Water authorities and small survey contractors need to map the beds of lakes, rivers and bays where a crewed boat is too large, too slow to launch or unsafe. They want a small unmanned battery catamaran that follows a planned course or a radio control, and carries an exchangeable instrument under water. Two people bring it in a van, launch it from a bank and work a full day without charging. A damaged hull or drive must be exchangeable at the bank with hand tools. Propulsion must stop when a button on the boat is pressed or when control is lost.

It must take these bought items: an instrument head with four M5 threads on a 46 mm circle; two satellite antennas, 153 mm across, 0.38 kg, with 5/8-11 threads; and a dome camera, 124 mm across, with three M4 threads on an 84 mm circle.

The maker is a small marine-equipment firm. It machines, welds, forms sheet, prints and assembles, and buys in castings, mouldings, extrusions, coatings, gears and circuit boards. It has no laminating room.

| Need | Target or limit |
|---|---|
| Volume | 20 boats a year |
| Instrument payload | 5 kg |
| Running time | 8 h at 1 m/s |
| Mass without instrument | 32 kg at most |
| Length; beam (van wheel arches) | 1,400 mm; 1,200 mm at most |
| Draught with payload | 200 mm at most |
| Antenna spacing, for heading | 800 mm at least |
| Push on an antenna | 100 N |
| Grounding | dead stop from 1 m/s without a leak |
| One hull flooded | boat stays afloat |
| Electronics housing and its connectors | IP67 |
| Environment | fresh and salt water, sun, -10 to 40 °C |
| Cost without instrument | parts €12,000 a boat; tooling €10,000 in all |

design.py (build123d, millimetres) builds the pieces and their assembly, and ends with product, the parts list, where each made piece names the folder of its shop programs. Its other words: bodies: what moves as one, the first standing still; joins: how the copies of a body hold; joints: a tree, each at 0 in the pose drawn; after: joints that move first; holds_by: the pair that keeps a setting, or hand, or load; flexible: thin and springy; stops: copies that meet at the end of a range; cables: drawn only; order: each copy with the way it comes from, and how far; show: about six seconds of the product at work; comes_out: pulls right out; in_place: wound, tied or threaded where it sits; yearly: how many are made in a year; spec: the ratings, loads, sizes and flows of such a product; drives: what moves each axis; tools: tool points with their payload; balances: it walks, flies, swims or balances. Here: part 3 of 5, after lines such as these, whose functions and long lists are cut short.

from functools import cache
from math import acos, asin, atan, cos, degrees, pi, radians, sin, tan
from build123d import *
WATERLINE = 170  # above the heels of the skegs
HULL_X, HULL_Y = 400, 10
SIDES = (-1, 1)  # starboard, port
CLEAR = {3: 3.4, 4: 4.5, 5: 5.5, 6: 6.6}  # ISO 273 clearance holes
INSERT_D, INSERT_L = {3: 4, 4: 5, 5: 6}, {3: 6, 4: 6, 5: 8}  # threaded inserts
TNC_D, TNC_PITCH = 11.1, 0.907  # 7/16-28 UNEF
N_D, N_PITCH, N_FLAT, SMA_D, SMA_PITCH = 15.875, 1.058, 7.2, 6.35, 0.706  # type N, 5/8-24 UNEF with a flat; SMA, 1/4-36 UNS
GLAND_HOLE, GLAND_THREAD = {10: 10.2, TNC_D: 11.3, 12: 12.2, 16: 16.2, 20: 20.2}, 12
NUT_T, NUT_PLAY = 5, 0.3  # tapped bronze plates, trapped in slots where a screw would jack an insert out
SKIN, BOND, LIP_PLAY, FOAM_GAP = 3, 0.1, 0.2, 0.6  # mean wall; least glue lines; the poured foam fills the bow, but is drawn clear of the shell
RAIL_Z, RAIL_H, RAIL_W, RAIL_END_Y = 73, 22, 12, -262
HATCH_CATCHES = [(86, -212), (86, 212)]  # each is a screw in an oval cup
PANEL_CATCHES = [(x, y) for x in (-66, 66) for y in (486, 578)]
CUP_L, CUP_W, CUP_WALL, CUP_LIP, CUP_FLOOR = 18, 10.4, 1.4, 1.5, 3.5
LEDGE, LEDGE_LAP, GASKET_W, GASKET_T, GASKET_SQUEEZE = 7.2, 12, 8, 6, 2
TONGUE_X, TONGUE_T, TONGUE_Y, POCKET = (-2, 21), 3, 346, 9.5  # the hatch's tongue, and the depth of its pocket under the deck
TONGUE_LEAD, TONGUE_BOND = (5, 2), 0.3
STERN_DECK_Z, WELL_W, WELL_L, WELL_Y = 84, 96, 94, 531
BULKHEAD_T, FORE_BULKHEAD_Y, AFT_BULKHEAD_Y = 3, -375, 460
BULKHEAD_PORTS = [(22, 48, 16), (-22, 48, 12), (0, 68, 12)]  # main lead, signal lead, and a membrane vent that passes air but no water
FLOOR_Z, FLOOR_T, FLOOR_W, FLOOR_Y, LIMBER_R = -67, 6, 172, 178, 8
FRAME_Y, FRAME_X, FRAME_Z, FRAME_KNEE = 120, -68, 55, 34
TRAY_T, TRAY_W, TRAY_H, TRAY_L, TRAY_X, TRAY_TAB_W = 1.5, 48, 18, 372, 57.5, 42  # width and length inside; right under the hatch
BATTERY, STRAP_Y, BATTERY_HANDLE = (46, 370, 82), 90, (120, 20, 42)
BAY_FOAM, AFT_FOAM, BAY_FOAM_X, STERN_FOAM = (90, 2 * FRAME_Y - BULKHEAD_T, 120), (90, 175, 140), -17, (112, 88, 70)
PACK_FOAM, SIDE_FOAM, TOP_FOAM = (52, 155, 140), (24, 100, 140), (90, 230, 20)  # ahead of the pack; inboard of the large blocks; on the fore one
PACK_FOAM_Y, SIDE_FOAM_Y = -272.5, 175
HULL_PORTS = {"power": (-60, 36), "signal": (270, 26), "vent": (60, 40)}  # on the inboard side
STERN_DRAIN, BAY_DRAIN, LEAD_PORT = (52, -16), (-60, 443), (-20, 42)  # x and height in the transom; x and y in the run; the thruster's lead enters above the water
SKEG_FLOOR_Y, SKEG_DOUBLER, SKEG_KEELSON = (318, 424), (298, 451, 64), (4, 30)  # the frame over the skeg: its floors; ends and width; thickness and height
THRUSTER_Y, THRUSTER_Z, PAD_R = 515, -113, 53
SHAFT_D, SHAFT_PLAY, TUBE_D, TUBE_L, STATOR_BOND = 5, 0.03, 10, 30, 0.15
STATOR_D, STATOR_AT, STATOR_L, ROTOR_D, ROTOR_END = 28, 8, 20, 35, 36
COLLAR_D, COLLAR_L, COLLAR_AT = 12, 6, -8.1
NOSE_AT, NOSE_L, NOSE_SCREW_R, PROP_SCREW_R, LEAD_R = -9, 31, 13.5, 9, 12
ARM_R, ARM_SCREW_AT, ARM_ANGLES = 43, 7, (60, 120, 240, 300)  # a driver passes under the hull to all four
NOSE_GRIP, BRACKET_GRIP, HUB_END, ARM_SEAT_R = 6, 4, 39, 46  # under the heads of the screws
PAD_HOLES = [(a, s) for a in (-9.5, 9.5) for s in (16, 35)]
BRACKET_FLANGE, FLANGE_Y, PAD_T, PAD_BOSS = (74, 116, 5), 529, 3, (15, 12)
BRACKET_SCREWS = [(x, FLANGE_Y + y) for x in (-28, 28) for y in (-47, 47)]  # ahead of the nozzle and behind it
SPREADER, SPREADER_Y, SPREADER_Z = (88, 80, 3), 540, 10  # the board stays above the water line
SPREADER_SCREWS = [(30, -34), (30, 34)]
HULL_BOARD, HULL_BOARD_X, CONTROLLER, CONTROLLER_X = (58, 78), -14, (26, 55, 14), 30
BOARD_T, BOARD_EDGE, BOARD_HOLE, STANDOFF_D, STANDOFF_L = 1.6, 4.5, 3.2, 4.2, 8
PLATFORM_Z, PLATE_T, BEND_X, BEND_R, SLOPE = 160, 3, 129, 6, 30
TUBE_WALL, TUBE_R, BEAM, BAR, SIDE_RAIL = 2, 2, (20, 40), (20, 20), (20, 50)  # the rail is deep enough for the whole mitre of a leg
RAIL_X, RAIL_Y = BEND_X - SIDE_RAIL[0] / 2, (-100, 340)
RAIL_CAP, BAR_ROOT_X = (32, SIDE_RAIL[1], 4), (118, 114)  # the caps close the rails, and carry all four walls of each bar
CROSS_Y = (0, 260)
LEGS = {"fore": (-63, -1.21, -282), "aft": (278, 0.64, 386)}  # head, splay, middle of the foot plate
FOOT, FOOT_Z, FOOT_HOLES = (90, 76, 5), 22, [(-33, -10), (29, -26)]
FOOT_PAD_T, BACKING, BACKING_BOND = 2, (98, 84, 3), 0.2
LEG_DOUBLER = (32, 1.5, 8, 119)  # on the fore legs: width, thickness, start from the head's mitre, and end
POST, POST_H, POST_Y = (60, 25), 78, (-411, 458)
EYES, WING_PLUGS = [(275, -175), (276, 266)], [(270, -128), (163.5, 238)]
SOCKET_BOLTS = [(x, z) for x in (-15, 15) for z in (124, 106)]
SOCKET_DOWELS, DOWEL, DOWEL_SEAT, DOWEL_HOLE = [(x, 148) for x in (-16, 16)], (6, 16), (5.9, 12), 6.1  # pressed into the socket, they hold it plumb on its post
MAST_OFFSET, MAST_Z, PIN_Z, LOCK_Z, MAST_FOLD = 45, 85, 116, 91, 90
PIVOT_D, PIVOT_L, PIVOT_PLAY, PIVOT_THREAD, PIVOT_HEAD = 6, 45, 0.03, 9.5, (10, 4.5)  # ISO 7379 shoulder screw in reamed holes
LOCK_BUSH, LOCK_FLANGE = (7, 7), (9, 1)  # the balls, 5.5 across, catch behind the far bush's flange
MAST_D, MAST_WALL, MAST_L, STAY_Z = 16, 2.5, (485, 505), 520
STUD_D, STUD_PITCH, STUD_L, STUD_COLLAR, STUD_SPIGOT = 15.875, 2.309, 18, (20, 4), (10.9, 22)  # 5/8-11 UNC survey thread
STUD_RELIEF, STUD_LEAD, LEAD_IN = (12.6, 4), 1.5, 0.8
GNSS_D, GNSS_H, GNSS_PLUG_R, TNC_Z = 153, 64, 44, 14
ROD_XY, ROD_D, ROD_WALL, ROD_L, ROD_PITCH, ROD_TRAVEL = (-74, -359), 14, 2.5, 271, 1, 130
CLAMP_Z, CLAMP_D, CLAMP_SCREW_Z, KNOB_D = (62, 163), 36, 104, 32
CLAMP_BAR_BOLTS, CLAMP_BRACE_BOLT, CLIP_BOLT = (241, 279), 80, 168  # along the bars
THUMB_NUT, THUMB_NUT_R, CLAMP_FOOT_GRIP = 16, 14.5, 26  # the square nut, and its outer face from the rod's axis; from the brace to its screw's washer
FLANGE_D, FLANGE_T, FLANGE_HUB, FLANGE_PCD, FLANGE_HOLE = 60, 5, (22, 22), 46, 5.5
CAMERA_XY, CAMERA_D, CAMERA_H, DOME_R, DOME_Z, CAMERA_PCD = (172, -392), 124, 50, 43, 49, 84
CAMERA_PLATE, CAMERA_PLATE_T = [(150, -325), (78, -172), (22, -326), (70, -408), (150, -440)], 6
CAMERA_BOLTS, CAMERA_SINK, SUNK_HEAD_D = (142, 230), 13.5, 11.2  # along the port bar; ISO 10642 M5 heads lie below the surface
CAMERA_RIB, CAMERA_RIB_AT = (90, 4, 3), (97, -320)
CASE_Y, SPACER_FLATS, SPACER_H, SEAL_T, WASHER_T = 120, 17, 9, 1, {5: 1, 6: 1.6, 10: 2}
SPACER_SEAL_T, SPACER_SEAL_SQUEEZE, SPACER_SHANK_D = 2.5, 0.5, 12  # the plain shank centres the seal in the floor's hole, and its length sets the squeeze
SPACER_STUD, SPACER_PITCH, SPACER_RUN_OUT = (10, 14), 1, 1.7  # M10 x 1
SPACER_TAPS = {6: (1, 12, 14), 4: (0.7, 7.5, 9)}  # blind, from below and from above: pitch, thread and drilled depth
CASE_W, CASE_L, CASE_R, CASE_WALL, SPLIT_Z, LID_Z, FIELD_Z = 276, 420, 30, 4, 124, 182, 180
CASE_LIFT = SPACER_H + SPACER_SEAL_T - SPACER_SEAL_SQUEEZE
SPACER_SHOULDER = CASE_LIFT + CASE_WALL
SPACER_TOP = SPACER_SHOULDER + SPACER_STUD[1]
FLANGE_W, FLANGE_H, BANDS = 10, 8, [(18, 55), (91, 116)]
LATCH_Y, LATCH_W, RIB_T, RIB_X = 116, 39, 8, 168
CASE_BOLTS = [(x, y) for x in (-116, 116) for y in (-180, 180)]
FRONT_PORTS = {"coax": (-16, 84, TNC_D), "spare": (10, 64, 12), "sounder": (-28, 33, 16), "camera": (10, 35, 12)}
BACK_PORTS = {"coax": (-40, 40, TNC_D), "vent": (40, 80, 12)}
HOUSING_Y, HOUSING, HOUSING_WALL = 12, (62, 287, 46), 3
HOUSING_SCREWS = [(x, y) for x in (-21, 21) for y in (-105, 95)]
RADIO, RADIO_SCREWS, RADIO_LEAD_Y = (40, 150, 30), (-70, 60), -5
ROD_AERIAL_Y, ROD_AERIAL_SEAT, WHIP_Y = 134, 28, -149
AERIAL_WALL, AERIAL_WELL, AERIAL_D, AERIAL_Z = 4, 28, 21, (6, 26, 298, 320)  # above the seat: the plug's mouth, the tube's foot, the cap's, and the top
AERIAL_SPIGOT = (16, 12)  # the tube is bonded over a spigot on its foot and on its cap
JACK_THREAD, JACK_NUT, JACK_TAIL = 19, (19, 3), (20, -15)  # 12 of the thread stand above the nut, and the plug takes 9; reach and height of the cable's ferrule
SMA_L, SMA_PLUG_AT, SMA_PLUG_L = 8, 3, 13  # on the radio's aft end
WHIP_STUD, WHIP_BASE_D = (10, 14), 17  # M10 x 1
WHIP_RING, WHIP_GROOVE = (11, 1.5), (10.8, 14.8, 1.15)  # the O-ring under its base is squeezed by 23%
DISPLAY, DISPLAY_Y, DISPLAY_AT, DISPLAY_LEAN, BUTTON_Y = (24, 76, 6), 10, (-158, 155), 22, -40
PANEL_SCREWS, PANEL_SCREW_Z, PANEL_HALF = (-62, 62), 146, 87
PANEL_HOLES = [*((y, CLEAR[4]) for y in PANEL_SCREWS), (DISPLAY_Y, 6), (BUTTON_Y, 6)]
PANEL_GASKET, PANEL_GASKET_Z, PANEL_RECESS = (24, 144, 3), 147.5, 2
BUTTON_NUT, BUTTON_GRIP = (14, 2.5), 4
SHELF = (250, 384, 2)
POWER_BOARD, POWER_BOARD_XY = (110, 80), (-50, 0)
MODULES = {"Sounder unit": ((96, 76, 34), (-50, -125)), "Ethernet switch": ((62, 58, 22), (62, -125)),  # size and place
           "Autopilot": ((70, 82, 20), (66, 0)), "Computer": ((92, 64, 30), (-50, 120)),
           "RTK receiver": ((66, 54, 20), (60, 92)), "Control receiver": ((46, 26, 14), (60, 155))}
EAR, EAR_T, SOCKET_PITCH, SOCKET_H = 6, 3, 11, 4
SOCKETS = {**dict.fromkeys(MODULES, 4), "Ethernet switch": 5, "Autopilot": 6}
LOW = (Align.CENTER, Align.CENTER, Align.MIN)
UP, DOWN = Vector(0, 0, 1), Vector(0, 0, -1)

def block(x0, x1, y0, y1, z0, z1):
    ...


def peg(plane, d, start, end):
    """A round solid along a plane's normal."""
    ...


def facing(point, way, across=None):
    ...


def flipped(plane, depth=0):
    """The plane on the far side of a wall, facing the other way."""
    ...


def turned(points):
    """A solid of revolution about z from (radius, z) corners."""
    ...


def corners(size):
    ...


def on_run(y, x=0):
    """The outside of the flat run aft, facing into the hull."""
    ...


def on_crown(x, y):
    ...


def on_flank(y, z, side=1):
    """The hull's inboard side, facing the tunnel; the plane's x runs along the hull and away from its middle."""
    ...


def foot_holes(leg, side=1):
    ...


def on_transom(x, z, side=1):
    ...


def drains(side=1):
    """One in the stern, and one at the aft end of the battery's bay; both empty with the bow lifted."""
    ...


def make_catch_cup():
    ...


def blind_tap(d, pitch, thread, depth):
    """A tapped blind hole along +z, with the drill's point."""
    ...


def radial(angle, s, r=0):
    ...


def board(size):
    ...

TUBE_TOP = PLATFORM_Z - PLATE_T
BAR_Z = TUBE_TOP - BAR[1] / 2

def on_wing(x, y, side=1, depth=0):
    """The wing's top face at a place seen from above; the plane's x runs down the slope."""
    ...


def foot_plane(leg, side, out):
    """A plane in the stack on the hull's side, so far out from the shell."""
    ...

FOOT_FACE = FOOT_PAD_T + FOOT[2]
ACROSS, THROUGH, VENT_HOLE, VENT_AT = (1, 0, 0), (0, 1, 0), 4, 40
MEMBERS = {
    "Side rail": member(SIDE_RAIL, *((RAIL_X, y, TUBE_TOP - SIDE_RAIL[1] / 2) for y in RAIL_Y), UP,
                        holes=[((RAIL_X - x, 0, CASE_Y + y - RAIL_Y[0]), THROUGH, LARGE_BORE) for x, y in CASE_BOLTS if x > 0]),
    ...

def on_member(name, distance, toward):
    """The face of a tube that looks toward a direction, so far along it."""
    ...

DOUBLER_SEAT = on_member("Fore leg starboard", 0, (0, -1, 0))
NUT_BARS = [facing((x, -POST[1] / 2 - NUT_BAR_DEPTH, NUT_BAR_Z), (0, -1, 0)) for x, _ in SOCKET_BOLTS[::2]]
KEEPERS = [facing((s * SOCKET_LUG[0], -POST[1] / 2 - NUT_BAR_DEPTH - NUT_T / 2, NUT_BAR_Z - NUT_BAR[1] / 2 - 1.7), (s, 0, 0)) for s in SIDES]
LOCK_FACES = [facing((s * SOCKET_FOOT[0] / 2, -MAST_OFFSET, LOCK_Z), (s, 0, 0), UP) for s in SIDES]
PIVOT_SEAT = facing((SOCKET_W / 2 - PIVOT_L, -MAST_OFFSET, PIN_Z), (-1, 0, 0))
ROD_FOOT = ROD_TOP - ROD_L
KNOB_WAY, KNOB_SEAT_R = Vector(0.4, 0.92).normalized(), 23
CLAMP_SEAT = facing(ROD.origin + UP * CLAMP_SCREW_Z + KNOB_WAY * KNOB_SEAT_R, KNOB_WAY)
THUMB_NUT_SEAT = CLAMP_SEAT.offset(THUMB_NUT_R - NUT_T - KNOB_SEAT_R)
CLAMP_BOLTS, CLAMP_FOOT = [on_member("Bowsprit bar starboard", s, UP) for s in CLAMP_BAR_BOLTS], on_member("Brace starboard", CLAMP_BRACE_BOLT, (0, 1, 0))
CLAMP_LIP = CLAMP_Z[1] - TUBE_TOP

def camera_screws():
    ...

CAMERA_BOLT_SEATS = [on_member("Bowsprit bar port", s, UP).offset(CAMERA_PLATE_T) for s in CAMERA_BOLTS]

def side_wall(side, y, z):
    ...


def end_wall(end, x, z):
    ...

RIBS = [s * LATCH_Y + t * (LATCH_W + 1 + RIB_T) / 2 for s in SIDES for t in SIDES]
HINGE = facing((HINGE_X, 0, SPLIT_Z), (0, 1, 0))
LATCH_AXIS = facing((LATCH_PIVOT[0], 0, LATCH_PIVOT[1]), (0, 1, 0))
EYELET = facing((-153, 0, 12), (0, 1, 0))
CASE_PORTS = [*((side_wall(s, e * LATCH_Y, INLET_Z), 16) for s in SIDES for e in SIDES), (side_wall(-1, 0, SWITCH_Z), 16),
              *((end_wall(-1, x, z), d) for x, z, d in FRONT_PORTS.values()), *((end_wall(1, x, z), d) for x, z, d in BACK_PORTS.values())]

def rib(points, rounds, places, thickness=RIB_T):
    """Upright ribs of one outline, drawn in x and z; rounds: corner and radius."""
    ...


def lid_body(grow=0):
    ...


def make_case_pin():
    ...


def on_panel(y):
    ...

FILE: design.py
def make_control_panel():
    face, sill = on_panel(0), SPLIT_Z + FLANGE_H + 1.5
    low, high = (face.origin + face.x_dir * u for u in (-21, 34))
    body = rib([(-120, sill), (-120, LID_Z + 5), (high.X, high.Z), (low.X, low.Z), (low.X, sill)], [], [0], 2 * PANEL_HALF)
    with BuildPart() as panel:
        add([*body, block(low.X, -CASE_W / 2 - FLANGE_W - 1, -PANEL_HALF, PANEL_HALF, SPLIT_Z + 1, sill)])
        with BuildSketch(Plane.YZ.offset(-100)), Locations((0, sill)):  # the arch between the two ears
            RectangleRounded(2 * PANEL_HALF - 40, 30, 7, align=(Align.CENTER, Align.MAX))
        extrude(amount=-80, mode=Mode.SUBTRACT)
        with BuildSketch(Plane.YZ.offset(-100)):  # the dip between the two horns
            Polygon((-PANEL_HALF + 6, 195), (-PANEL_HALF + 32, 171), (PANEL_HALF - 32, 171), (PANEL_HALF - 6, 195), align=None)
            fillet(vertices().group_by(Axis.Y)[0], 20)
        extrude(amount=-80, mode=Mode.SUBTRACT)
        add(lid_body(), mode=Mode.SUBTRACT)
        add(block(-126, 0, -100, 100, 0, 200), mode=Mode.SUBTRACT)
        with BuildSketch(on_panel(DISPLAY_Y)):
            RectangleRounded(DISPLAY[0] + 0.4, DISPLAY[1] + 0.4, 6.2)
        extrude(amount=1 - DISPLAY[2], mode=Mode.SUBTRACT)
        add(peg(on_panel(BUTTON_Y), GLAND_HOLE[12], -12, 1), mode=Mode.SUBTRACT)
        with BuildSketch(on_panel(BUTTON_Y).offset(-BUTTON_GRIP)):  # trap for the button's nut
            RegularPolygon(BUTTON_NUT[0] / 2 + 0.2, 6, major_radius=False, rotation=30)
        extrude(amount=-24, mode=Mode.SUBTRACT)
        with BuildSketch(side_wall(-1, 0, PANEL_GASKET_Z)):  # recess for the gasket
            RectangleRounded(PANEL_GASKET[0] + 0.6, PANEL_GASKET[1] + 0.6, 4.3)
        extrude(amount=PANEL_RECESS, mode=Mode.SUBTRACT)
        add([peg(side_wall(-1, y, PANEL_SCREW_Z), INSERT_D[4], 0, PANEL_RECESS + 9) for y in PANEL_SCREWS], mode=Mode.SUBTRACT)
        add(peg(side_wall(-1, DISPLAY_Y, PANEL_SCREW_Z), 6, 0, 19), mode=Mode.SUBTRACT)
    return panel.part


def make_panel_gasket():  # closes the four holes in the lid behind the panel; drawn free, squeezed by a third
    with BuildPart() as gasket:
        with BuildSketch():
            RectangleRounded(*PANEL_GASKET[:2], 4)
            for y, d in PANEL_HOLES:
                with Locations((PANEL_GASKET_Z - PANEL_SCREW_Z, -y)):
                    Circle(d / 2, mode=Mode.SUBTRACT)
        extrude(amount=PANEL_GASKET[2])
    return gasket.part


def make_display():
    with BuildPart() as display:
        with BuildSketch(Plane.XY.offset(1)):
            RectangleRounded(*DISPLAY[:2], 6)
        extrude(amount=-DISPLAY[2])
    return display.part


def make_stop_button():
    with BuildPart() as button:
        add(turned([(0, -11), (6, -11), (6, 0), (7.5, 0), (7.5, 1.5), (5, 2), (5, 3.5), (0, 4)]))
    return button.part


def make_main_switch():
    with BuildPart() as switch:
        add(turned([(0, -30), (6.5, -30), (6.5, -14), (8, -14), (8, 0), (15, 0), (15, 5), (13, 8), (10, 8), (10, 6), (9, 6), (9, 9), (0, 10)]))
    return switch.part


def jack_shank(play, z0, z1):
    """The N jack's thread with its flat, or the hole that keeps it from turning."""
    return peg(Plane.XY, N_D + play, z0, z1) & block(-N_D, N_FLAT + play / 2, -N_D, N_D, z0, z1)


def make_lid_housing():
    w, l, h = HOUSING
    seat = Plane((0, ROD_AERIAL_Y - HOUSING_Y, ROD_AERIAL_SEAT))
    tail = 24  # its height at the aft end
    hood = []
    for inset in (0, HOUSING_WALL):
        with BuildPart() as form:
            with BuildSketch():
                RectangleRounded(w - 2 * inset, l - 2 * inset, 26 - inset)
            with BuildSketch(Plane.XY.offset(h - inset)):
                RectangleRounded(w - 6 - 2 * inset, l - 8 - 2 * inset, 23 - inset)
            loft(ruled=True)
            with BuildSketch(Plane.YZ.offset(-w)):  # the top runs down aft in a blended slope
                Polygon((-l, 0), (l / 2 + 2 * tail - inset * 5 ** 0.5, 0), (l / 2 - 2 * (h - inset - tail) - inset * 5 ** 0.5, h - inset), (-l, h - inset), align=None)
                fillet(vertices().sort_by(Axis.X)[-2], 60 - inset)
            extrude(amount=2 * w, mode=Mode.INTERSECT)
            top = form.edges().filter_by(lambda e: e.bounding_box().min.Z > tail / 2)
            seams = top.filter_by(Axis.X).filter_by(lambda e: abs(e.center().Y) < l / 2 - 6)
            fillet(top - seams, 7 - inset)
        hood.append(form.part)
    with BuildPart() as housing:
        add(hood[0])
        add(hood[1], mode=Mode.SUBTRACT)
        add(peg(seat, AERIAL_WELL + 2 * HOUSING_WALL, -AERIAL_WALL, h) & hood[0])
        add([peg(seat, AERIAL_WELL, 0, h), seat.location * block(-4, 4, 0, AERIAL_WELL, 0, h)], mode=Mode.SUBTRACT)  # the aerial's well, which drains aft
        add(seat.location * jack_shank(NUT_PLAY, -AERIAL_WALL, 0), mode=Mode.SUBTRACT)
        for x, y in HOUSING_SCREWS:
            add(peg(Plane((x, y, 0)), 15, 0, 12))
            add(peg(Plane((x, y, 0)), INSERT_D[4], 0, 9), mode=Mode.SUBTRACT)
        for side in SIDES:
            with BuildSketch(Plane.YZ.offset(side * (w / 2 - 7))):  # cooling slots
                with Locations((40, 23)), GridLocations(12.5, 0, 9, 1):
                    SlotOverall(27, 5.5, rotation=72)
                with Locations((-20, 29)):
                    SlotOverall(14, 4.5, rotation=72)
            extrude(amount=side * 10, mode=Mode.SUBTRACT)
        with Locations((0, 30, h)), GridLocations(0, 14, 1, 9):
            Box(34, 2, 1.6, mode=Mode.SUBTRACT)  # flutes
        with Locations((0, -l / 2, 3)):
            Box(22, 8 * HOUSING_WALL, 2.5, align=LOW, mode=Mode.SUBTRACT)  # slit in the nose
        with Locations((w / 2, 0, 0)), GridLocations(0, 140, 1, 2):
            Box(4 * HOUSING_WALL, 12, 4, align=LOW, mode=Mode.SUBTRACT)  # drains on the port side
    return housing.part


RADIO_SOCKET = facing((0, RADIO[1] / 2, ROD_AERIAL_SEAT + JACK_TAIL[1]), THROUGH)


def make_radio():
    with BuildPart() as radio:
        Box(*RADIO, align=LOW)
        with Locations((0, 0, RADIO[2])), GridLocations(6, 0, 6, 1):
            Box(3, RADIO[1], 16, mode=Mode.SUBTRACT)
        add([peg(Plane((0, y - RADIO_LEAD_Y, 0)), 4, 0, 9) for y in RADIO_SCREWS], mode=Mode.SUBTRACT)
        add(peg(RADIO_SOCKET, SMA_D, 0, SMA_L))
    return radio.part


def make_radio_plug():
    with BuildPart() as plug:
        add(nut(SMA_D, 8, SMA_L - SMA_PLUG_AT))
        add(turned([(0, SMA_L - SMA_PLUG_AT), (3.8, SMA_L - SMA_PLUG_AT), (3.8, 8), (2.2, 8), (2.2, SMA_PLUG_L), (0, SMA_PLUG_L)]))
    return plug.part


def make_aerial_jack():  # it goes in from below, with its pigtail crimped on; the right-angle body clears the lid by 7
    reach, z = JACK_TAIL
    with BuildPart() as jack:
        add(jack_shank(0, -AERIAL_WALL, JACK_THREAD - AERIAL_WALL))
        add([peg(Plane.XY, 21, -AERIAL_WALL - 3, -AERIAL_WALL), peg(Plane.XY, 12, z - 6, -AERIAL_WALL), peg(facing((0, 0, z), (0, -1, 0)), 5, 0, reach)])
    return jack.part


def make_aerial_plug():  # the aerial's metal foot, with the coupling nut of its N plug
    mouth, top, r = *AERIAL_Z[:2], AERIAL_D / 2
    with BuildPart() as plug:
        add(turned([(N_D / 2, mouth), (r - 0.5, mouth), (r - 0.5, top - 7), (r - 2, top - 7), (r - 2, top - 5), (r, top - 5), (r, top), (0, top),
                    (0, JACK_THREAD - AERIAL_WALL), (N_D / 2, JACK_THREAD - AERIAL_WALL)]))
        add(peg(Plane.XY.offset(top), AERIAL_SPIGOT[0], 0, AERIAL_SPIGOT[1]))
    return plug.part


def make_rod_aerial():
    with BuildPart() as aerial:
        add(ring(AERIAL_SPIGOT[0] + BOND, AERIAL_D - 1, *AERIAL_Z[1:3]))
    return aerial.part


def make_aerial_cap():
    with BuildPart() as cap:
        add(peg(Plane.XY, AERIAL_D + 1, *AERIAL_Z[2:]))
        chamfer(cap.edges().sort_by(Axis.Z)[-1], 1)
        add(peg(Plane.XY.offset(AERIAL_Z[2]), AERIAL_SPIGOT[0], -AERIAL_SPIGOT[1], 0))
    return cap.part


def make_whip():
    (stud_d, stud_l), r = WHIP_STUD, WHIP_BASE_D / 2
    with BuildPart() as whip:
        add(turned([(0, -stud_l), (stud_d / 2, -stud_l), (stud_d / 2, 0), (r, 0), (r, 3), (6.5, 18), (4.8, 22), (4.2, 103), (4.8, 103), (4.8, 107), (2.8, 109),
                    (2.3, 350), (3.3, 351), (3.3, 359), (0, 360)]))
        add(ring(*WHIP_GROOVE[:2], 0, WHIP_GROOVE[2]), mode=Mode.SUBTRACT)
    return whip.part


def make_spacer():  # a solid foot, sealed into the case's floor; nut and washer seat on its shoulder, not on the plastic; the bridge's bolt and the tray's screw end in blind holes
    with BuildPart() as spacer:
        with BuildSketch():
            RegularPolygon(SPACER_FLATS / 2, 6, major_radius=False)
        extrude(amount=SPACER_H)
        Cylinder(SPACER_SHANK_D / 2, SPACER_SHOULDER, align=LOW)
        Cylinder(SPACER_STUD[0] / 2, SPACER_TOP, align=LOW)
        chamfer(spacer.edges().sort_by(Axis.Z)[-1], LEAD_IN)
        for mouth, (d, sizes) in zip((Plane.XY, facing((0, 0, SPACER_TOP), DOWN)), SPACER_TAPS.items()):
            add(mouth.location * blind_tap(d, *sizes), mode=Mode.SUBTRACT)
    return spacer.part


def ears(name):
    (w, _, _), (x, y) = MODULES[name]
    return [(x + s * (w / 2 + EAR), y) for s in SIDES]


MODULE_EARS = [at for name in MODULES for at in ears(name)]
BOARD_POSTS = [(POWER_BOARD_XY[0] + x, POWER_BOARD_XY[1] + y) for x, y in corners(POWER_BOARD)]


def make_electronics_tray():
    with BuildPart() as tray:
        with BuildSketch():
            RectangleRounded(*SHELF[:2], 12)
            for places, d in ((CASE_BOLTS, CLEAR[4]), ([*BOARD_POSTS, *MODULE_EARS], STANDOFF_D)):
                with Locations(*places):
                    Circle(d / 2, mode=Mode.SUBTRACT)
            with Locations((0, -62), (-50, 64)):
                SlotOverall(110, 18, mode=Mode.SUBTRACT)
            with Locations((-SHELF[0] / 2, 0)):
                SlotOverall(40, 22, mode=Mode.SUBTRACT)  # lets the tray pass the main switch
        extrude(amount=SHELF[2])
    return tray.part


def make_power_board():
    return board(POWER_BOARD)


def module(name):
    """A boxed unit with two ears and a row of keyed sockets on top."""
    w, l, h = MODULES[name][0]
    with BuildPart() as unit:
        Box(w, l, h, align=LOW)
        fillet(unit.edges().filter_by(Axis.Z), 4)
        with BuildSketch():
            SlotOverall(w + 4 * EAR, 2 * EAR)
            with Locations((-w / 2 - EAR, 0), (w / 2 + EAR, 0)):
                Circle(CLEAR[3] / 2, mode=Mode.SUBTRACT)
        extrude(amount=EAR_T)
        with Locations((0, 0, h)), GridLocations(SOCKET_PITCH, 0, SOCKETS[name], 1):
            Box(9, 9, SOCKET_H, align=LOW)
    return unit.part


# ---------------------------------------------------------------- standard parts

def screw(d, length, head_d, head_h, key, button=False):
    with BuildPart() as piece:
        top = head_d * (0.22 if button else 0.46)
        add(turned([(0, -length), (d * 0.38, -length), (d / 2, d * 0.12 - length), (d / 2, 0), (head_d / 2, 0),
                    *([(head_d / 2, head_h * 0.15), (head_d * 0.44, head_h * 0.45)] if button else [(head_d / 2, head_h * 0.9)]), (max(top, key * 0.62), head_h), (0, head_h)]))
        with BuildSketch(Plane.XY.offset(head_h)):
            RegularPolygon(key / 2, 6, major_radius=False)
        extrude(amount=-head_h * 0.55, mode=Mode.SUBTRACT)
    return piece.part


def cap_screw(d, length):
    return screw(d, length, {3: 5.5, 4: 7, 5: 8.5, 6: 10}[d], d, {3: 2.5, 4: 3, 5: 4, 6: 5}[d])


def button_screw(d, length):
    return screw(d, length, 1.9 * d, 0.55 * d, {3: 2, 4: 2.5, 5: 3}[d], button=True)


def sunk_screw(length):
    with BuildPart() as piece:
        add(turned([(0, -length), (1.9, -length), (2.5, 0.6 - length), (2.5, 2.5 - SUNK_HEAD_D / 2), (SUNK_HEAD_D / 2, 0), (0, 0)]))
        with BuildSketch():
            RegularPolygon(1.5, 6, major_radius=False)
        extrude(amount=-2, mode=Mode.SUBTRACT)
    return piece.part


def nut(d, flats, height, collar=0.0, turn=0):
    with BuildPart() as piece:
        with BuildSketch():
            RegularPolygon(flats / 2, 6, major_radius=False, rotation=turn)
        extrude(amount=height)
        if collar:
            Cylinder(flats * 0.46, height + collar, align=LOW)
        Hole(d / 2)
    return piece.part


def ring(bore, d, z0, z1):
    with BuildPart() as piece:
        with BuildSketch(Plane.XY.offset(z0)):
            Circle(d / 2)
            Circle(bore / 2, mode=Mode.SUBTRACT)
        extrude(amount=z1 - z0)
    return piece.part


def gland(d, flats, height, bore):
    with BuildPart() as piece:
        dome = flats * 0.557
        add(turned([(bore / 2, -GLAND_THREAD), (d / 2, -GLAND_THREAD), (d / 2, 0), (flats * 0.4, 0), (flats * 0.4, 5.5), (dome, 5.5), (dome, height - 5), (flats * 0.4, height), (bore / 2, height)]))
        add(nut(bore, flats, 3.5))
    return piece.part


def make_clinch_nut():
    with BuildPart() as piece:
        add(turned([(1.5, -0.9), (STANDOFF_D / 2, -0.9), (STANDOFF_D / 2, 0), (3.15, 0), (3.15, 1.5), (1.5, 1.5)]))
    return piece.part


def make_whip_ring():
    with BuildPart() as piece:
        Torus(sum(WHIP_RING) / 2, WHIP_RING[1] / 2)
    return piece.part


def make_dowel():
    with BuildPart() as piece:
        Cylinder(DOWEL[0] / 2, DOWEL[1], align=LOW)
        chamfer(piece.edges().filter_by(GeomType.CIRCLE), 0.5)
    return piece.part


def make_set_screw():
    with BuildPart() as piece:
        add(turned([(0, -4), (1.15, -4), (1.5, -3.64), (1.5, 0), (0.8, 0), (0.8, -1.5), (0, -1.5)]))
    return piece.part


def make_tapping_screw():
    with BuildPart() as piece:
        add(turned([(0, -9.5), (0.3, -9.5), (1.45, -7.2), (1.45, 0), (2.75, 0), (2.75, 1.4), (1.8, 2.4), (0, 2.4)]))
    return piece.part


THUMB_L = 20


def make_thumb_screw():
    with BuildPart() as piece:
        add(turned([(0, -THUMB_L), (2, -THUMB_L), (2.5, 0.5 - THUMB_L), (2.5, 0), (6, 0), (6, 10), (KNOB_D / 2, 12), (KNOB_D / 2, 19), (KNOB_D / 2 - 2, 21), (0, 21)]))
        with Locations((0, 0, 15)), PolarLocations(KNOB_D / 2 + 3, 5):
            Cylinder(7, 14, mode=Mode.SUBTRACT)
    return piece.part

def make_eye_bolt():
    with BuildPart() as eye:
        add(turned([(0, -13), (3, -13), (3, 0), (7, 0), (7, 2), (4, 5), (0, 5)]))
        with Locations(Pos(0, 0, 14) * Rot(90, 0, 0)):
            Torus(9.5, 2.5)
    return eye.part


def elbow():
    """A socket and its elbow plug, mated; the cable leaves along +x."""
    with BuildPart() as plug:
        add(turned([(0, -13), (8, -13), (8, 0), (12, 0), (12, 3), (10, 3), (10, 5), (12, 5), (12, 13), (10, 13), (10, 30), (8, 33), (0, 33)]))
        add(Pos(0, 0, 22) * Rot(0, 90, 0) * turned([(0, 0), (8, 0), (8, 24), (10, 24), (10, 34), (8, 34), (6, 42), (0, 42)]))
    return plug.part


COUPLER_TAIL, WING_THREAD, WING_PLUG_AT = 42, 17, 6
WING_BOOT = facing((24, 0, 10), ACROSS)


def make_wing_socket():  # moulded onto its lead at a right angle; it drops in from above, so the lead is made up beforehand
    with BuildPart() as socket:
        add(turned([(0, -WING_THREAD), (8, -WING_THREAD), (8, 0), (11, 0), (11, 3), (7, 4), (7, 15), (5, 17), (0, 17)]))
        add(peg(WING_BOOT, 9, -WING_BOOT.origin.X, 0))
    return socket.part


def make_elbow_plug():  # it couples to the wing's socket from below
    with BuildPart() as plug:
        add(elbow())
        split(bisect_by=Plane.XY.offset(WING_PLUG_AT))
        add(peg(Plane.XY, 16, 0, WING_THREAD - PLATE_T), mode=Mode.SUBTRACT)
    return plug.part


def make_power_coupler():  # an elbow plug, and a second plug from below, so that a hull comes off by its plugs
    with BuildPart() as coupler:
        add(elbow())
        add(turned([(0, -COUPLER_TAIL), (4, -COUPLER_TAIL), (6, 10 - COUPLER_TAIL), (7.5, 10 - COUPLER_TAIL), (7.5, -13), (0, -13)]))
    return coupler.part


INLET_TAIL = facing((0, 0, 22), (cos(radians(30)), 0, sin(radians(30)))).offset(18)


def make_case_inlet():  # a short elbow plug
    with BuildPart() as plug:
        add(turned([(0, -12), (8, -12), (8, 0), (14, 0), (14, 3), (11, 3), (11, 6), (14, 6), (14, 14), (11, 14), (11, 27), (8, 30), (0, 30)]))
        add(peg(INLET_TAIL, 11, -18, 0))
    return plug.part


LEAD_TAIL = INLET_TAIL.offset(4)


def make_lead_socket():  # the thruster's lead parts here, outside the hull
    with BuildPart() as plug:
        add(turned([(0, -12), (10, -12), (10, 0), (14, 0), (14, 3), (12, 3), (12, 6), (14, 6), (14, 14), (12, 14), (12, 27), (9, 30), (0, 30)]))
        add(peg(LEAD_TAIL, 12, -22, 0))
    return plug.part


SMALL_PLUG_L, SOUNDER_PLUG_L = 46, 56


def straight_plug(d, length):
    with BuildPart() as plug:
        add(turned([(0, -12), (d / 2, -12), (d / 2, 0), (d * 0.8, 0), (d * 0.8, 3), (d * 0.6, 3), (d * 0.6, 7), (d * 0.78, 7), (d * 0.78, length * 0.5), (d * 0.6, length * 0.55),
                    (d * 0.55, length * 0.8), (d * 0.3, length), (0, length)]))
    return plug.part


def flanged_plug(d, length, side):
    with BuildPart() as plug:
        add(straight_plug(d, length))
        with BuildSketch():
            RectangleRounded(side, side, 3)
        extrude(amount=3)
    return plug.part


COIL = facing((-30, -238, 208), Vector(-0.16, -0.98, -0.1).cross(Vector(0.75, -0.19, 0.63)), (-0.16, -0.98, -0.1))
COIL_TURN, COIL_RISE = [((58, -26), (1, 0)), ((84, 0), (0, 1)), ((58, 26), (-1, 0)), ((-40, 26), (-1, 0)), ((-66, 0), (0, -1)), ((-40, -26), (1, 0))], 1.3


def make_cable_tie():  # round both turns of the coil
    length = 6 + len(COIL_TURN) * COIL_RISE
    with BuildPart() as tie:
        with BuildSketch():
            SlotOverall(length + 3, 9)
            with Locations((length / 2 + 2.5, 0)):
                Rectangle(4, 5)
            SlotOverall(length + 1, 7, mode=Mode.SUBTRACT)
        extrude(amount=1.8, both=True)
    return tie.part


def make_coax_socket():  # bulkhead jack and cable plug, mated
    with BuildPart() as socket:
        add(turned([(0, -12), (TNC_D / 2, -12), (TNC_D / 2, 0), (8, 0), (8, 3), (5.5, 3), (5.5, 12), (7, 12), (7, 25), (5.5, 26), (5.5, 36), (3.5, 38), (3.5, SMALL_PLUG_L), (0, SMALL_PLUG_L)]))
    return socket.part


def make_screw_plug():
    with BuildPart() as plug:
        add(turned([(0, -10), (6, -10), (6, 0), (0, 0)]))
        with BuildSketch():
            RegularPolygon(8.5, 6, major_radius=False)
        extrude(amount=5)
    return plug.part


def make_cable_clip():
    with BuildPart() as clip:
        with BuildSketch():
            SlotCenterToCenter(9, 10, rotation=90)
            with Locations((0, -4.5)):
                Circle(CLEAR[5] / 2, mode=Mode.SUBTRACT)
        extrude(amount=1.5)
        add(Pos(0, 10, 5) * Rot(0, 90, 0) * turned([(3, -5), (4.5, -5), (4.5, 5), (3, 5)]))
    return clip.part


# ---------------------------------------------------------------- where each copy stands

AFLOAT = Pos(0, 0, WATERLINE)
WORDS = dict(zip(SIDES, ("starboard", "port")))
HULLS = {side: AFLOAT * Pos(side * HULL_X, HULL_Y, 0) for side in SIDES}
THRUSTERS = {side: HULLS[side] * facing((0, THRUSTER_Y, THRUSTER_Z), (0, 1, 0), UP).location for side in SIDES}
SPREADERS = {side: HULLS[side] * Pos(0, SPREADER_Y, SPREADER_Z) for side in SIDES}
POSTS = [AFLOAT * Pos(0, y, 0) * Rot(0, 0, turn) for y, turn in zip(POST_Y, (0, 180))]
MASTS = [post * Pos(0, -MAST_OFFSET, MAST_Z) for post in POSTS]
ANTENNAS = [foot * Pos(0, 0, length + STUD_COLLAR[1]) * Rot(0, 0, -36) for foot, length in zip(MASTS, MAST_L)]
CASE = AFLOAT * Pos(0, CASE_Y, PLATFORM_Z + CASE_LIFT)
SHELF_Z = SPACER_TOP - CASE_LIFT
SHELF_TOP = SHELF_Z + SHELF[2]
HOUSING_AT = CASE * Pos(0, HOUSING_Y, FIELD_Z)
CAMERA = AFLOAT * Pos(*CAMERA_XY, TUBE_TOP + CAMERA_PLATE_T)
ROD_AT = AFLOAT * Pos(*ROD_XY, ROD_FOOT)
UPRIGHT = Rot(90, 0, 0)  # a flat piece drawn in x and height, its thickness running forward
OVER = Rot(0, 180, 0)


def seats(frame, planes):
    return [frame * plane.location for plane in planes]


def in_hulls(planes):
    """The same seats in both hulls; planes is a list, or a function of the side."""
    return [place for side in SIDES for place in seats(HULLS[side], planes(side) if callable(planes) else planes)]


def in_thrusters(planes):
    return [place for side in SIDES for place in seats(THRUSTERS[side], planes)]


def behind(places, depth):
    """Seats on the far side of a wall."""
    return [place * Pos(0, 0, -depth) * Rot(180, 0, 0) for place in places]


def lifted(places, height):
    return [place * Pos(0, 0, height) for place in places]


def level(points, z):
    return [Plane((x, y, z)) for x, y in points]


def catches(points):
    return in_hulls(lambda side: [on_crown(side * x, y) for x, y in points])


def rails():
    return [HULLS[-1] * Pos(0, 0, RAIL_Z) * OVER, HULLS[1] * Pos(0, 0, RAIL_Z)]


def foot_stack(out):
    return [AFLOAT * foot_plane(name, side, out).location for side in SIDES for name in LEGS]


def tube_at(name):
    return AFLOAT * MEMBERS[name]["frame"].location


def mirrored(place):
    """The place on the boat's other side of a piece that is symmetric about its own xz plane."""
    plane, across = Plane(place), lambda v: Vector(-v.X, v.Y, v.Z)
    return Plane(across(plane.origin), x_dir=across(plane.x_dir), z_dir=across(plane.z_dir)).location


DOUBLER_AT = AFLOAT * DOUBLER_SEAT.offset(LEG_DOUBLER[1] / 2).location
FOOT_SEATS = in_hulls(lambda side: [p for name in LEGS for p in foot_holes(name, side)])
HULL_GLANDS = in_hulls(lambda side: [on_flank(*HULL_PORTS["power"], side), on_flank(*HULL_PORTS["signal"], side)])
LEAD_SEATS = in_hulls(lambda side: [facing(p.origin, p.z_dir, (side * 0.45, 0, -1)) for p in [on_transom(*LEAD_PORT, side)]])  # the plug's tail points down, toward the bracket's groove
BULKHEAD_SEATS = [in_hulls(lambda side: [facing((side * x, AFT_BULKHEAD_Y - BULKHEAD_T, z), (0, -1, 0))]) for x, z, _ in BULKHEAD_PORTS]
HULL_VENTS, DRAINS = in_hulls(lambda side: [on_flank(*HULL_PORTS["vent"], side)]), in_hulls(drains)
PAD_SEATS = [facing((PAD_R, a, s), (1, 0, 0)) for a, s in PAD_HOLES]
NOSE_SEATS = [facing((0, y, NOSE_AT), DOWN) for y in (-NOSE_SCREW_R, NOSE_SCREW_R)]
SPREADER_SEATS = [SPREADERS[side] * Pos(x, y, 0) for side in SIDES for x, y in SPREADER_SCREWS]
HULL_BOARD_POSTS = [SPREADERS[side] * Pos(HULL_BOARD_X + x, y, 0) for side in SIDES for x, y in corners(HULL_BOARD)]
BRACKET_SEATS = in_hulls([flipped(on_run(y, x)) for x, y in BRACKET_SCREWS])
EYE_SEATS = [AFLOAT * on_wing(x, y, side).location * Rot(0, 0, 20) for side in SIDES for x, y in EYES]
POWER_ELBOWS = [AFLOAT * on_wing(*WING_PLUGS[0], side).location * Rot(0, 0, 180) for side in SIDES]
SIGNAL_ELBOWS = behind([AFLOAT * on_wing(*WING_PLUGS[1], side).location for side in SIDES], PLATE_T)
WING_SOCKETS = [AFLOAT * on_wing(*WING_PLUGS[1], side).location * Rot(0, 0, 90 * side) for side in SIDES]
SOCKET_SEATS = [post * facing((x, -POST[1] / 2, z), (0, 1, 0)).location for post in POSTS for x, z in SOCKET_BOLTS]
PIN_SEATS = [post * PIVOT_SEAT.location for post in POSTS]
LOCK_SEATS = [post * LOCK_FACES[1].location for post in POSTS]
THUMB_SEAT = AFLOAT * CLAMP_SEAT.location
CLAMP_FOOT_SEAT = AFLOAT * CLAMP_FOOT.location
CLIP_SEAT = AFLOAT * on_member("Bowsprit bar starboard", CLIP_BOLT, (1, 0, 0)).location
CASE_SEATS = seats(CASE, level(CASE_BOLTS, 0))
INLETS = seats(CASE, [plane for plane, _ in CASE_PORTS[:4]])
SWITCH_SEAT = CASE * CASE_PORTS[4][0].location
FRONT = {name: CASE * end_wall(-1, x, z).location for name, (x, z, _) in FRONT_PORTS.items()}
BACK = {name: CASE * end_wall(1, x, z).location for name, (x, z, _) in BACK_PORTS.items()}
COAX_SEATS = [FRONT["coax"], BACK["coax"]]
PANEL_SEATS = seats(CASE, [flipped(side_wall(-1, y, PANEL_SCREW_Z)) for y in PANEL_SCREWS])
HOUSING_SEATS = behind(seats(HOUSING_AT, level(HOUSING_SCREWS, 0)), 0)
RADIO_SEATS = behind(seats(CASE, level([(0, y) for y in RADIO_SCREWS], FIELD_Z)), 0)
AERIAL_SEAT, WHIP_SEAT = CASE * Pos(0, ROD_AERIAL_Y, FIELD_Z + ROD_AERIAL_SEAT), CASE * Pos(0, WHIP_Y, FIELD_Z)
FLANGE_SEATS = [ROD_AT * Rot(0, 0, 45 + 90 * k) * Pos(FLANGE_PCD / 2, 0, FLANGE_T) for k in range(4)]

PLACES = {
    **{f"{piece} {WORDS[side]}": [HULLS[side]] for piece in ("Hull", "Deck", "Hatch", "Aft panel", "Stern coaming") for side in SIDES},
    "Coaming right": [HULLS[-1] * Rot(0, 0, 180), HULLS[1]],
    "Coaming left": [HULLS[-1], HULLS[1] * Rot(0, 0, 180)],
    "Hatch tongue": [HULLS[side] * Rot(0, 0, 90 - 90 * side) * on_crown(sum(TONGUE_X) / 2, 0).offset(-SKIN - TONGUE_BOND - TONGUE_T).location for side in SIDES],
    "Hatch gasket": [HULLS[-1] * Rot(0, 0, 180), HULLS[1]],
    "Stern gasket": in_hulls([Plane((0, WELL_Y, STERN_DECK_Z))]),
    "Hatch cup": catches(HATCH_CATCHES),
    "Panel cup": catches(PANEL_CATCHES),
    "Hatch insert": lifted(catches(HATCH_CATCHES), -LEDGE),
    "Panel insert": lifted(catches(PANEL_CATCHES), -LEDGE),
    "Hatch screw": lifted(catches(HATCH_CATCHES), -CUP_FLOOR),
    "Panel screw": lifted(catches(PANEL_CATCHES), -CUP_FLOOR),
    **{name: rails() for name in ("Bow rail", "Hatch rail", "Quarter rail", "Stern rail")},
    "Fore bulkhead": [HULLS[side] * Pos(0, FORE_BULKHEAD_Y + BULKHEAD_T, 0) * UPRIGHT for side in SIDES],
    "Aft bulkhead": [HULLS[side] * Pos(0, AFT_BULKHEAD_Y - BULKHEAD_T / 2, 0) * Rot(0, 0, 90 - 90 * side) * Pos(0, BULKHEAD_T / 2, 0) * UPRIGHT for side in SIDES],
    "Floor": [HULLS[side] * Pos(0, s * FLOOR_Y + FLOOR_T / 2, 0) * UPRIGHT for side in SIDES for s in SIDES],
    "Frame": [HULLS[side] * Pos(0, s * FRAME_Y, 0) * Rot(0, 0, 90 - 90 * side) * Pos(0, BULKHEAD_T / 2, 0) * UPRIGHT for side in SIDES for s in SIDES],
    **{name: [*HULLS.values()] for name in ("Fore seal", "Aft seal", "Bow foam", "Skeg", "Skeg frame")},
    "Bay foam": in_hulls(lambda side: [Plane((side * BAY_FOAM_X, y, FLOOR_Z)) for y in (-2 * FRAME_Y, 0)]),
    "Aft foam": in_hulls(lambda side: [Plane((side * BAY_FOAM_X, FRAME_Y + (BULKHEAD_T + AFT_FOAM[1]) / 2, FLOOR_Z))]),
    "Pack foam": in_hulls(lambda side: [Plane((side * (BAY_FOAM_X + (BAY_FOAM[0] + PACK_FOAM[0]) / 2), PACK_FOAM_Y, FLOOR_Z))]),
    "Side foam": in_hulls(lambda side: [Plane((side * (BAY_FOAM_X - (BAY_FOAM[0] + SIDE_FOAM[0]) / 2), s * SIDE_FOAM_Y, FLOOR_Z)) for s in SIDES]),
    "Top foam": in_hulls(lambda side: [Plane((side * BAY_FOAM_X, -2 * FRAME_Y, FLOOR_Z + BAY_FOAM[2]))]),
    "Stern foam": in_hulls([on_run(sum(SKEG_FLOOR_Y) / 2).offset(SKIN + BOND + SKEG_KEELSON[1])]),
    "Battery tray": in_hulls(lambda side: [Plane((side * TRAY_X, 0, FLOOR_Z))]),
    "Battery": in_hulls(lambda side: [Plane((side * TRAY_X, 0, FLOOR_Z + TRAY_T))]),
    "Battery strap": in_hulls(lambda side: [Plane((side * TRAY_X, s * STRAP_Y, FLOOR_Z)) for s in SIDES]),
    "Backing plate": foot_stack(-SKIN - BACKING_BOND - BACKING[2] / 2),
    "Foot boss": behind(FOOT_SEATS, SKIN + BACKING_BOND),
    "Foot insert": lifted(FOOT_SEATS, -SKIN - BACKING_BOND),
    "Foot pad": foot_stack(FOOT_PAD_T / 2),
    "Foot plate": foot_stack(FOOT_FACE - FOOT[2] / 2),
    "Foot washer": lifted(FOOT_SEATS, FOOT_FACE),
    "Foot screw": lifted(FOOT_SEATS, FOOT_FACE + WASHER_T[6]),
    "Hull gland": HULL_GLANDS,
    "Lead socket": LEAD_SEATS,
    "Signal gland": BULKHEAD_SEATS[1],
    "Main gland": BULKHEAD_SEATS[0],
    "Hull vent": HULL_VENTS,
    "Bulkhead vent": BULKHEAD_SEATS[2],
    "Drain plug": DRAINS,
    "Hull gland nut": behind(HULL_GLANDS, SKIN + 0.02),
    "Lead nut": behind(LEAD_SEATS, SKIN + 0.02),
    "Signal gland nut": behind(BULKHEAD_SEATS[1], BULKHEAD_T),
    "Main gland nut": behind(BULKHEAD_SEATS[0], BULKHEAD_T),
    "Hull vent nut": behind(HULL_VENTS, SKIN + 0.02),
    "Bulkhead vent nut": behind(BULKHEAD_SEATS[2], BULKHEAD_T),
    "Drain nut": behind(DRAINS, SKIN),
    **{name: [*THRUSTERS.values()] for name in ("Nozzle", "Motor base", "Rotor")},
    "Stator": lifted(THRUSTERS.values(), STATOR_AT),
    "Nose cone": lifted(THRUSTERS.values(), NOSE_AT),
    "Propeller right": [THRUSTERS[-1]],
    "Propeller left": [THRUSTERS[1]],
    "Bush": in_thrusters([Plane.XY, facing((0, 0, TUBE_L), DOWN)]),
    "Thrust washer": lifted(THRUSTERS.values(), COLLAR_AT + COLLAR_L),
    "Collar": lifted(THRUSTERS.values(), COLLAR_AT),
    "Collar screw": in_thrusters([radial(180, COLLAR_AT + COLLAR_L / 2, COLLAR_D / 2)]),
    "Propeller screw": in_thrusters(level([(0, s * PROP_SCREW_R) for s in SIDES], HUB_END)),
    "Arm screw": in_thrusters([radial(angle, ARM_SCREW_AT, ARM_SEAT_R) for angle in ARM_ANGLES]),
    "Nose insert": in_thrusters(NOSE_SEATS),
    "Nose screw": lifted(in_thrusters(NOSE_SEATS), NOSE_GRIP),
    "Nozzle insert": in_thrusters(PAD_SEATS),
    "Nozzle screw": lifted(in_thrusters(PAD_SEATS), BRACKET_GRIP),
    **{name: [*HULLS.values()] for name in ("Thruster bracket", "Thruster pad")},
    "Pad insert": lifted(BRACKET_SEATS, -SKIN),
    "Bracket washer": lifted(BRACKET_SEATS, BRACKET_FLANGE[2]),
    "Bracket screw": lifted(BRACKET_SEATS, BRACKET_FLANGE[2] + WASHER_T[5]),
    "Heat spreader": [*SPREADERS.values()],
    "Spreader insert": SPREADER_SEATS,
    "Spreader screw": lifted(SPREADER_SEATS, SPREADER[2]),
    "Hull board standoff": HULL_BOARD_POSTS,
    "Hull board": [SPREADERS[side] * Pos(HULL_BOARD_X, 0, STANDOFF_L) for side in SIDES],
    "Hull board screw": lifted(HULL_BOARD_POSTS, STANDOFF_L + BOARD_T),
    "Speed controller": [SPREADERS[side] * Pos(CONTROLLER_X, 0, SPREADER[2]) for side in SIDES],
    "Bridge plate": [AFLOAT],
    **{name: [tube_at(name)] for name in MEMBERS},
    "Side rail": [Pos(0, 2 * CASE_Y, 0) * Rot(0, 0, 180) * tube_at("Side rail"), tube_at("Side rail")],
    "Cross tube": [Pos(0, y - CROSS_Y[0], 0) * tube_at("Cross tube") for y in CROSS_Y],
    "Stern bar": [Pos(0, 0, 2 * (WATERLINE + BAR_Z)) * OVER * tube_at("Stern bar"), tube_at("Stern bar")],
    "Post": lifted(POSTS, TUBE_TOP - POST_H),
    "Leg doubler": [DOUBLER_AT, mirrored(DOUBLER_AT) * Rot(180, 0, 0)],
    "Wing rib": [mirrored(tube_at("Wing rib")), tube_at("Wing rib")],
    "Rail cap": [AFLOAT * facing((side * (BEND_X - RAIL_CAP[0] / 2), y, TUBE_TOP - RAIL_CAP[1] / 2), (0, out, 0), (-out, 0, 0)).location for side in SIDES for y, out in zip(RAIL_Y, SIDES)],
    "Rail sleeve": behind(CASE_SEATS, CASE_LIFT + PLATE_T),
    "Post sleeve": SOCKET_SEATS,
    "Bar sleeve": behind([*seats(AFLOAT, CLAMP_BOLTS), CLIP_SEAT, *lifted(seats(AFLOAT, CAMERA_BOLT_SEATS), -CAMERA_PLATE_T), CLAMP_FOOT_SEAT], 0),
    "Eye bolt": EYE_SEATS,
    "Eye nut": behind(EYE_SEATS, PLATE_T),
    "Power coupler": POWER_ELBOWS,
    "Wing socket": WING_SOCKETS,
    "Elbow plug": SIGNAL_ELBOWS,
    "Elbow nut": behind([*POWER_ELBOWS, *WING_SOCKETS], PLATE_T),
    "Mast socket": POSTS,
    "Nut bar": [place for post in POSTS for place in seats(post, NUT_BARS)],
    "Keeper screw": [place for post in POSTS for place in seats(post, KEEPERS)],
    "Socket dowel": [post * facing((x, -POST[1] / 2 - DOWEL_SEAT[1], z), THROUGH).location for post in POSTS for x, z in SOCKET_DOWELS],
    "Lock bush": behind([place for post in POSTS for place in seats(post, LOCK_FACES)], LOCK_FLANGE[1]),
    "Socket screw": lifted(SOCKET_SEATS, POST[1]),
    "Fore mast": MASTS[:1],
    "Aft mast": MASTS[1:],
    "Mast bolt": PIN_SEATS,
    "Mast washer": behind(PIN_SEATS, PIVOT_L),
    "Mast nut": behind(PIN_SEATS, PIVOT_L + WASHER_T[5]),
    "Lock pin": LOCK_SEATS,
    "Thumb nut": seats(AFLOAT, [THUMB_NUT_SEAT]),
    "Thumb screw": lifted([THUMB_SEAT], ROD_D / 2 + THUMB_L - KNOB_SEAT_R),
    "Mast stud": lifted(ANTENNAS, -STUD_COLLAR[1]),
    "GNSS antenna": ANTENNAS,
    "Coax plug": behind([antenna * Pos(GNSS_PLUG_R, 0, TNC_Z) for antenna in ANTENNAS], 0),
    "Rod clamp": [AFLOAT],
    "Clamp screw": behind([CLAMP_FOOT_SEAT], BAR[0]),
    "Clamp washer": [*lifted(seats(AFLOAT, CLAMP_BOLTS), CLAMP_LIP), *lifted([CLAMP_FOOT_SEAT], CLAMP_FOOT_GRIP)],
    "Clamp bolt": lifted(seats(AFLOAT, CLAMP_BOLTS), CLAMP_LIP + WASHER_T[5]),
    "Clamp nut": [*behind(seats(AFLOAT, CLAMP_BOLTS), BAR[1]), *lifted([CLAMP_FOOT_SEAT], CLAMP_FOOT_GRIP + WASHER_T[5])],
    "Cable clip": [CLIP_SEAT * Rot(0, 0, 0 if Plane(CLIP_SEAT).y_dir.Z > 0 else 180) * Pos(0, 4.5, 0)],
    "Clip screw": behind([CLIP_SEAT], BAR[0]),
    "Clip nut": lifted([CLIP_SEAT], 1.5),
    "Cable tie": [AFLOAT * COIL.location * facing((*COIL_TURN[k][0], COIL_RISE * (k - 5)), THROUGH, UP).location for k in (1, 4)],
    "Instrument rod": [ROD_AT],
    "Rod cap": [AFLOAT * Pos(*ROD_XY, CLAMP_Z[1])],
    "Rod grommet": [ROD_AT * Pos(0, 0, ROD_L)],
    "Rod flange": [ROD_AT],
    "Transducer": [ROD_AT],
    "Transducer screw": FLANGE_SEATS,
    "Camera plate": [AFLOAT * Pos(0, 0, TUBE_TOP)],
    "Camera rib": [AFLOAT * Pos(*CAMERA_RIB_AT, TUBE_TOP + CAMERA_PLATE_T)],
    "Camera plate screw": lifted(seats(AFLOAT, CAMERA_BOLT_SEATS), (SUNK_HEAD_D - CAMERA_SINK) / 2),
    "Camera plate nut": behind(seats(AFLOAT, CAMERA_BOLT_SEATS), CAMERA_PLATE_T + BAR[1]),
    **{name: [CAMERA] for name in ("Camera body", "Camera dome", "Pan motor", "Camera yoke", "Tilt motor", "Camera head")},
    "Camera screw": behind(seats(AFLOAT, level(camera_screws(), TUBE_TOP)), 0),
    **{name: [CASE] for name in ("Case base", "Case lid", "Case seal", "Case handle", "Control panel")},
    "Case latch": [CASE * Pos(0, s * LATCH_Y, 0) for s in SIDES],
    "Hinge pin": seats(CASE, [HINGE.offset(s * LATCH_Y) for s in SIDES]),
    "Latch pin": seats(CASE, [LATCH_AXIS.offset(s * LATCH_Y) for s in SIDES]),
    "Lock eyelet": seats(CASE, [flipped(EYELET.offset(RIBS[0] - RIB_T / 2))]),
    "Case spacer": lifted(CASE_SEATS, -CASE_LIFT),
    "Spacer seal": lifted(CASE_SEATS, SPACER_H - CASE_LIFT),
    "Case washer": lifted(CASE_SEATS, CASE_WALL),
    "Case nut": lifted(CASE_SEATS, CASE_WALL + WASHER_T[10]),
    "Electronics tray": [CASE * Pos(0, 0, SHELF_Z)],
    "Tray screw": lifted(CASE_SEATS, SHELF_TOP),
    "Rail washer": behind(CASE_SEATS, CASE_LIFT + PLATE_T + SIDE_RAIL[1]),
    "Case bolt": behind(CASE_SEATS, CASE_LIFT + PLATE_T + SIDE_RAIL[1] + WASHER_T[6]),
    "Case inlet": INLETS,
    "Main switch": [SWITCH_SEAT],
    "Sounder plug": [FRONT["sounder"]],
    "Small plug": [FRONT["camera"]],
    "Coax socket": COAX_SEATS,
    "Coax nut": behind(COAX_SEATS, CASE_WALL),
    "Capped socket": [FRONT["spare"]],
    "Case vent": [BACK["vent"]],
    "Inlet nut": behind([*INLETS, FRONT["sounder"]], CASE_WALL),
    "Switch nut": behind([SWITCH_SEAT], CASE_WALL),
    "Plug nut": behind([FRONT["camera"], FRONT["spare"], BACK["vent"]], CASE_WALL),
    **{name: [CASE * Pos(*xy, SHELF_TOP)] for name, (_, xy) in MODULES.items()},
    "Module nut": behind(seats(CASE, level(MODULE_EARS, SHELF_Z)), 0),
    "Module screw": seats(CASE, level(MODULE_EARS, SHELF_TOP + EAR_T)),
    "Power board standoff": seats(CASE, level(BOARD_POSTS, SHELF_Z)),
    "Power board": [CASE * Pos(*POWER_BOARD_XY, SHELF_Z + STANDOFF_L)],
    "Power board screw": seats(CASE, level(BOARD_POSTS, SHELF_Z + STANDOFF_L + BOARD_T)),
    "Display": seats(CASE, [on_panel(DISPLAY_Y)]),
    "Stop button": seats(CASE, [on_panel(BUTTON_Y)]),
    "Button nut": behind(seats(CASE, [on_panel(BUTTON_Y)]), BUTTON_GRIP),
    "Panel gasket": seats(CASE, [side_wall(-1, 0, PANEL_GASKET_Z).offset(PANEL_RECESS - PANEL_GASKET[2])]),
    "Lid housing": [HOUSING_AT],
    "Lid insert": [*lifted(PANEL_SEATS, -PANEL_RECESS), *HOUSING_SEATS],
    "Lid washer": lifted([*HOUSING_SEATS, *RADIO_SEATS], CASE_WALL),
    "Lid screw": [*lifted(PANEL_SEATS, CASE_WALL), *lifted([*HOUSING_SEATS, *RADIO_SEATS], CASE_WALL + SEAL_T)],
    "Radio modem": [CASE * Pos(0, RADIO_LEAD_Y, FIELD_Z)],
    "Radio plug": [CASE * Pos(0, RADIO_LEAD_Y, FIELD_Z) * RADIO_SOCKET.offset(SMA_PLUG_AT).location],
    **{name: [AERIAL_SEAT] for name in ("Aerial jack", "Rod aerial nut", "Aerial plug", "Rod aerial", "Aerial cap")},
    "Whip": [WHIP_SEAT],
    "Whip O-ring": lifted([WHIP_SEAT], WHIP_GROOVE[2] / 2),
    "Whip washer": behind([WHIP_SEAT], CASE_WALL),
    "Whip nut": behind([WHIP_SEAT], CASE_WALL + WASHER_T[10]),
}


def copies(name, piece):
    return [place * piece for place in PLACES[name]]


if __name__ == "__main__":
    cup, case_pin, screw_plug, gland_m12 = make_catch_cup(), make_case_pin(), make_screw_plug(), gland(12, 15, 22, 7)
    insert_m3, insert_m4, insert_m5 = (ring(d, INSERT_D[d], -INSERT_L[d], 0) for d in (3, 4, 5))
    standoff, tapping_screw = ring(3, STANDOFF_D, 0, STANDOFF_L), make_tapping_screw()
    washer_m5, washer_m6, washer_m10 = ring(5.3, 10, 0, WASHER_T[5]), ring(6.4, 12, 0, WASHER_T[6]), ring(10.5, 20, 0, WASHER_T[10])
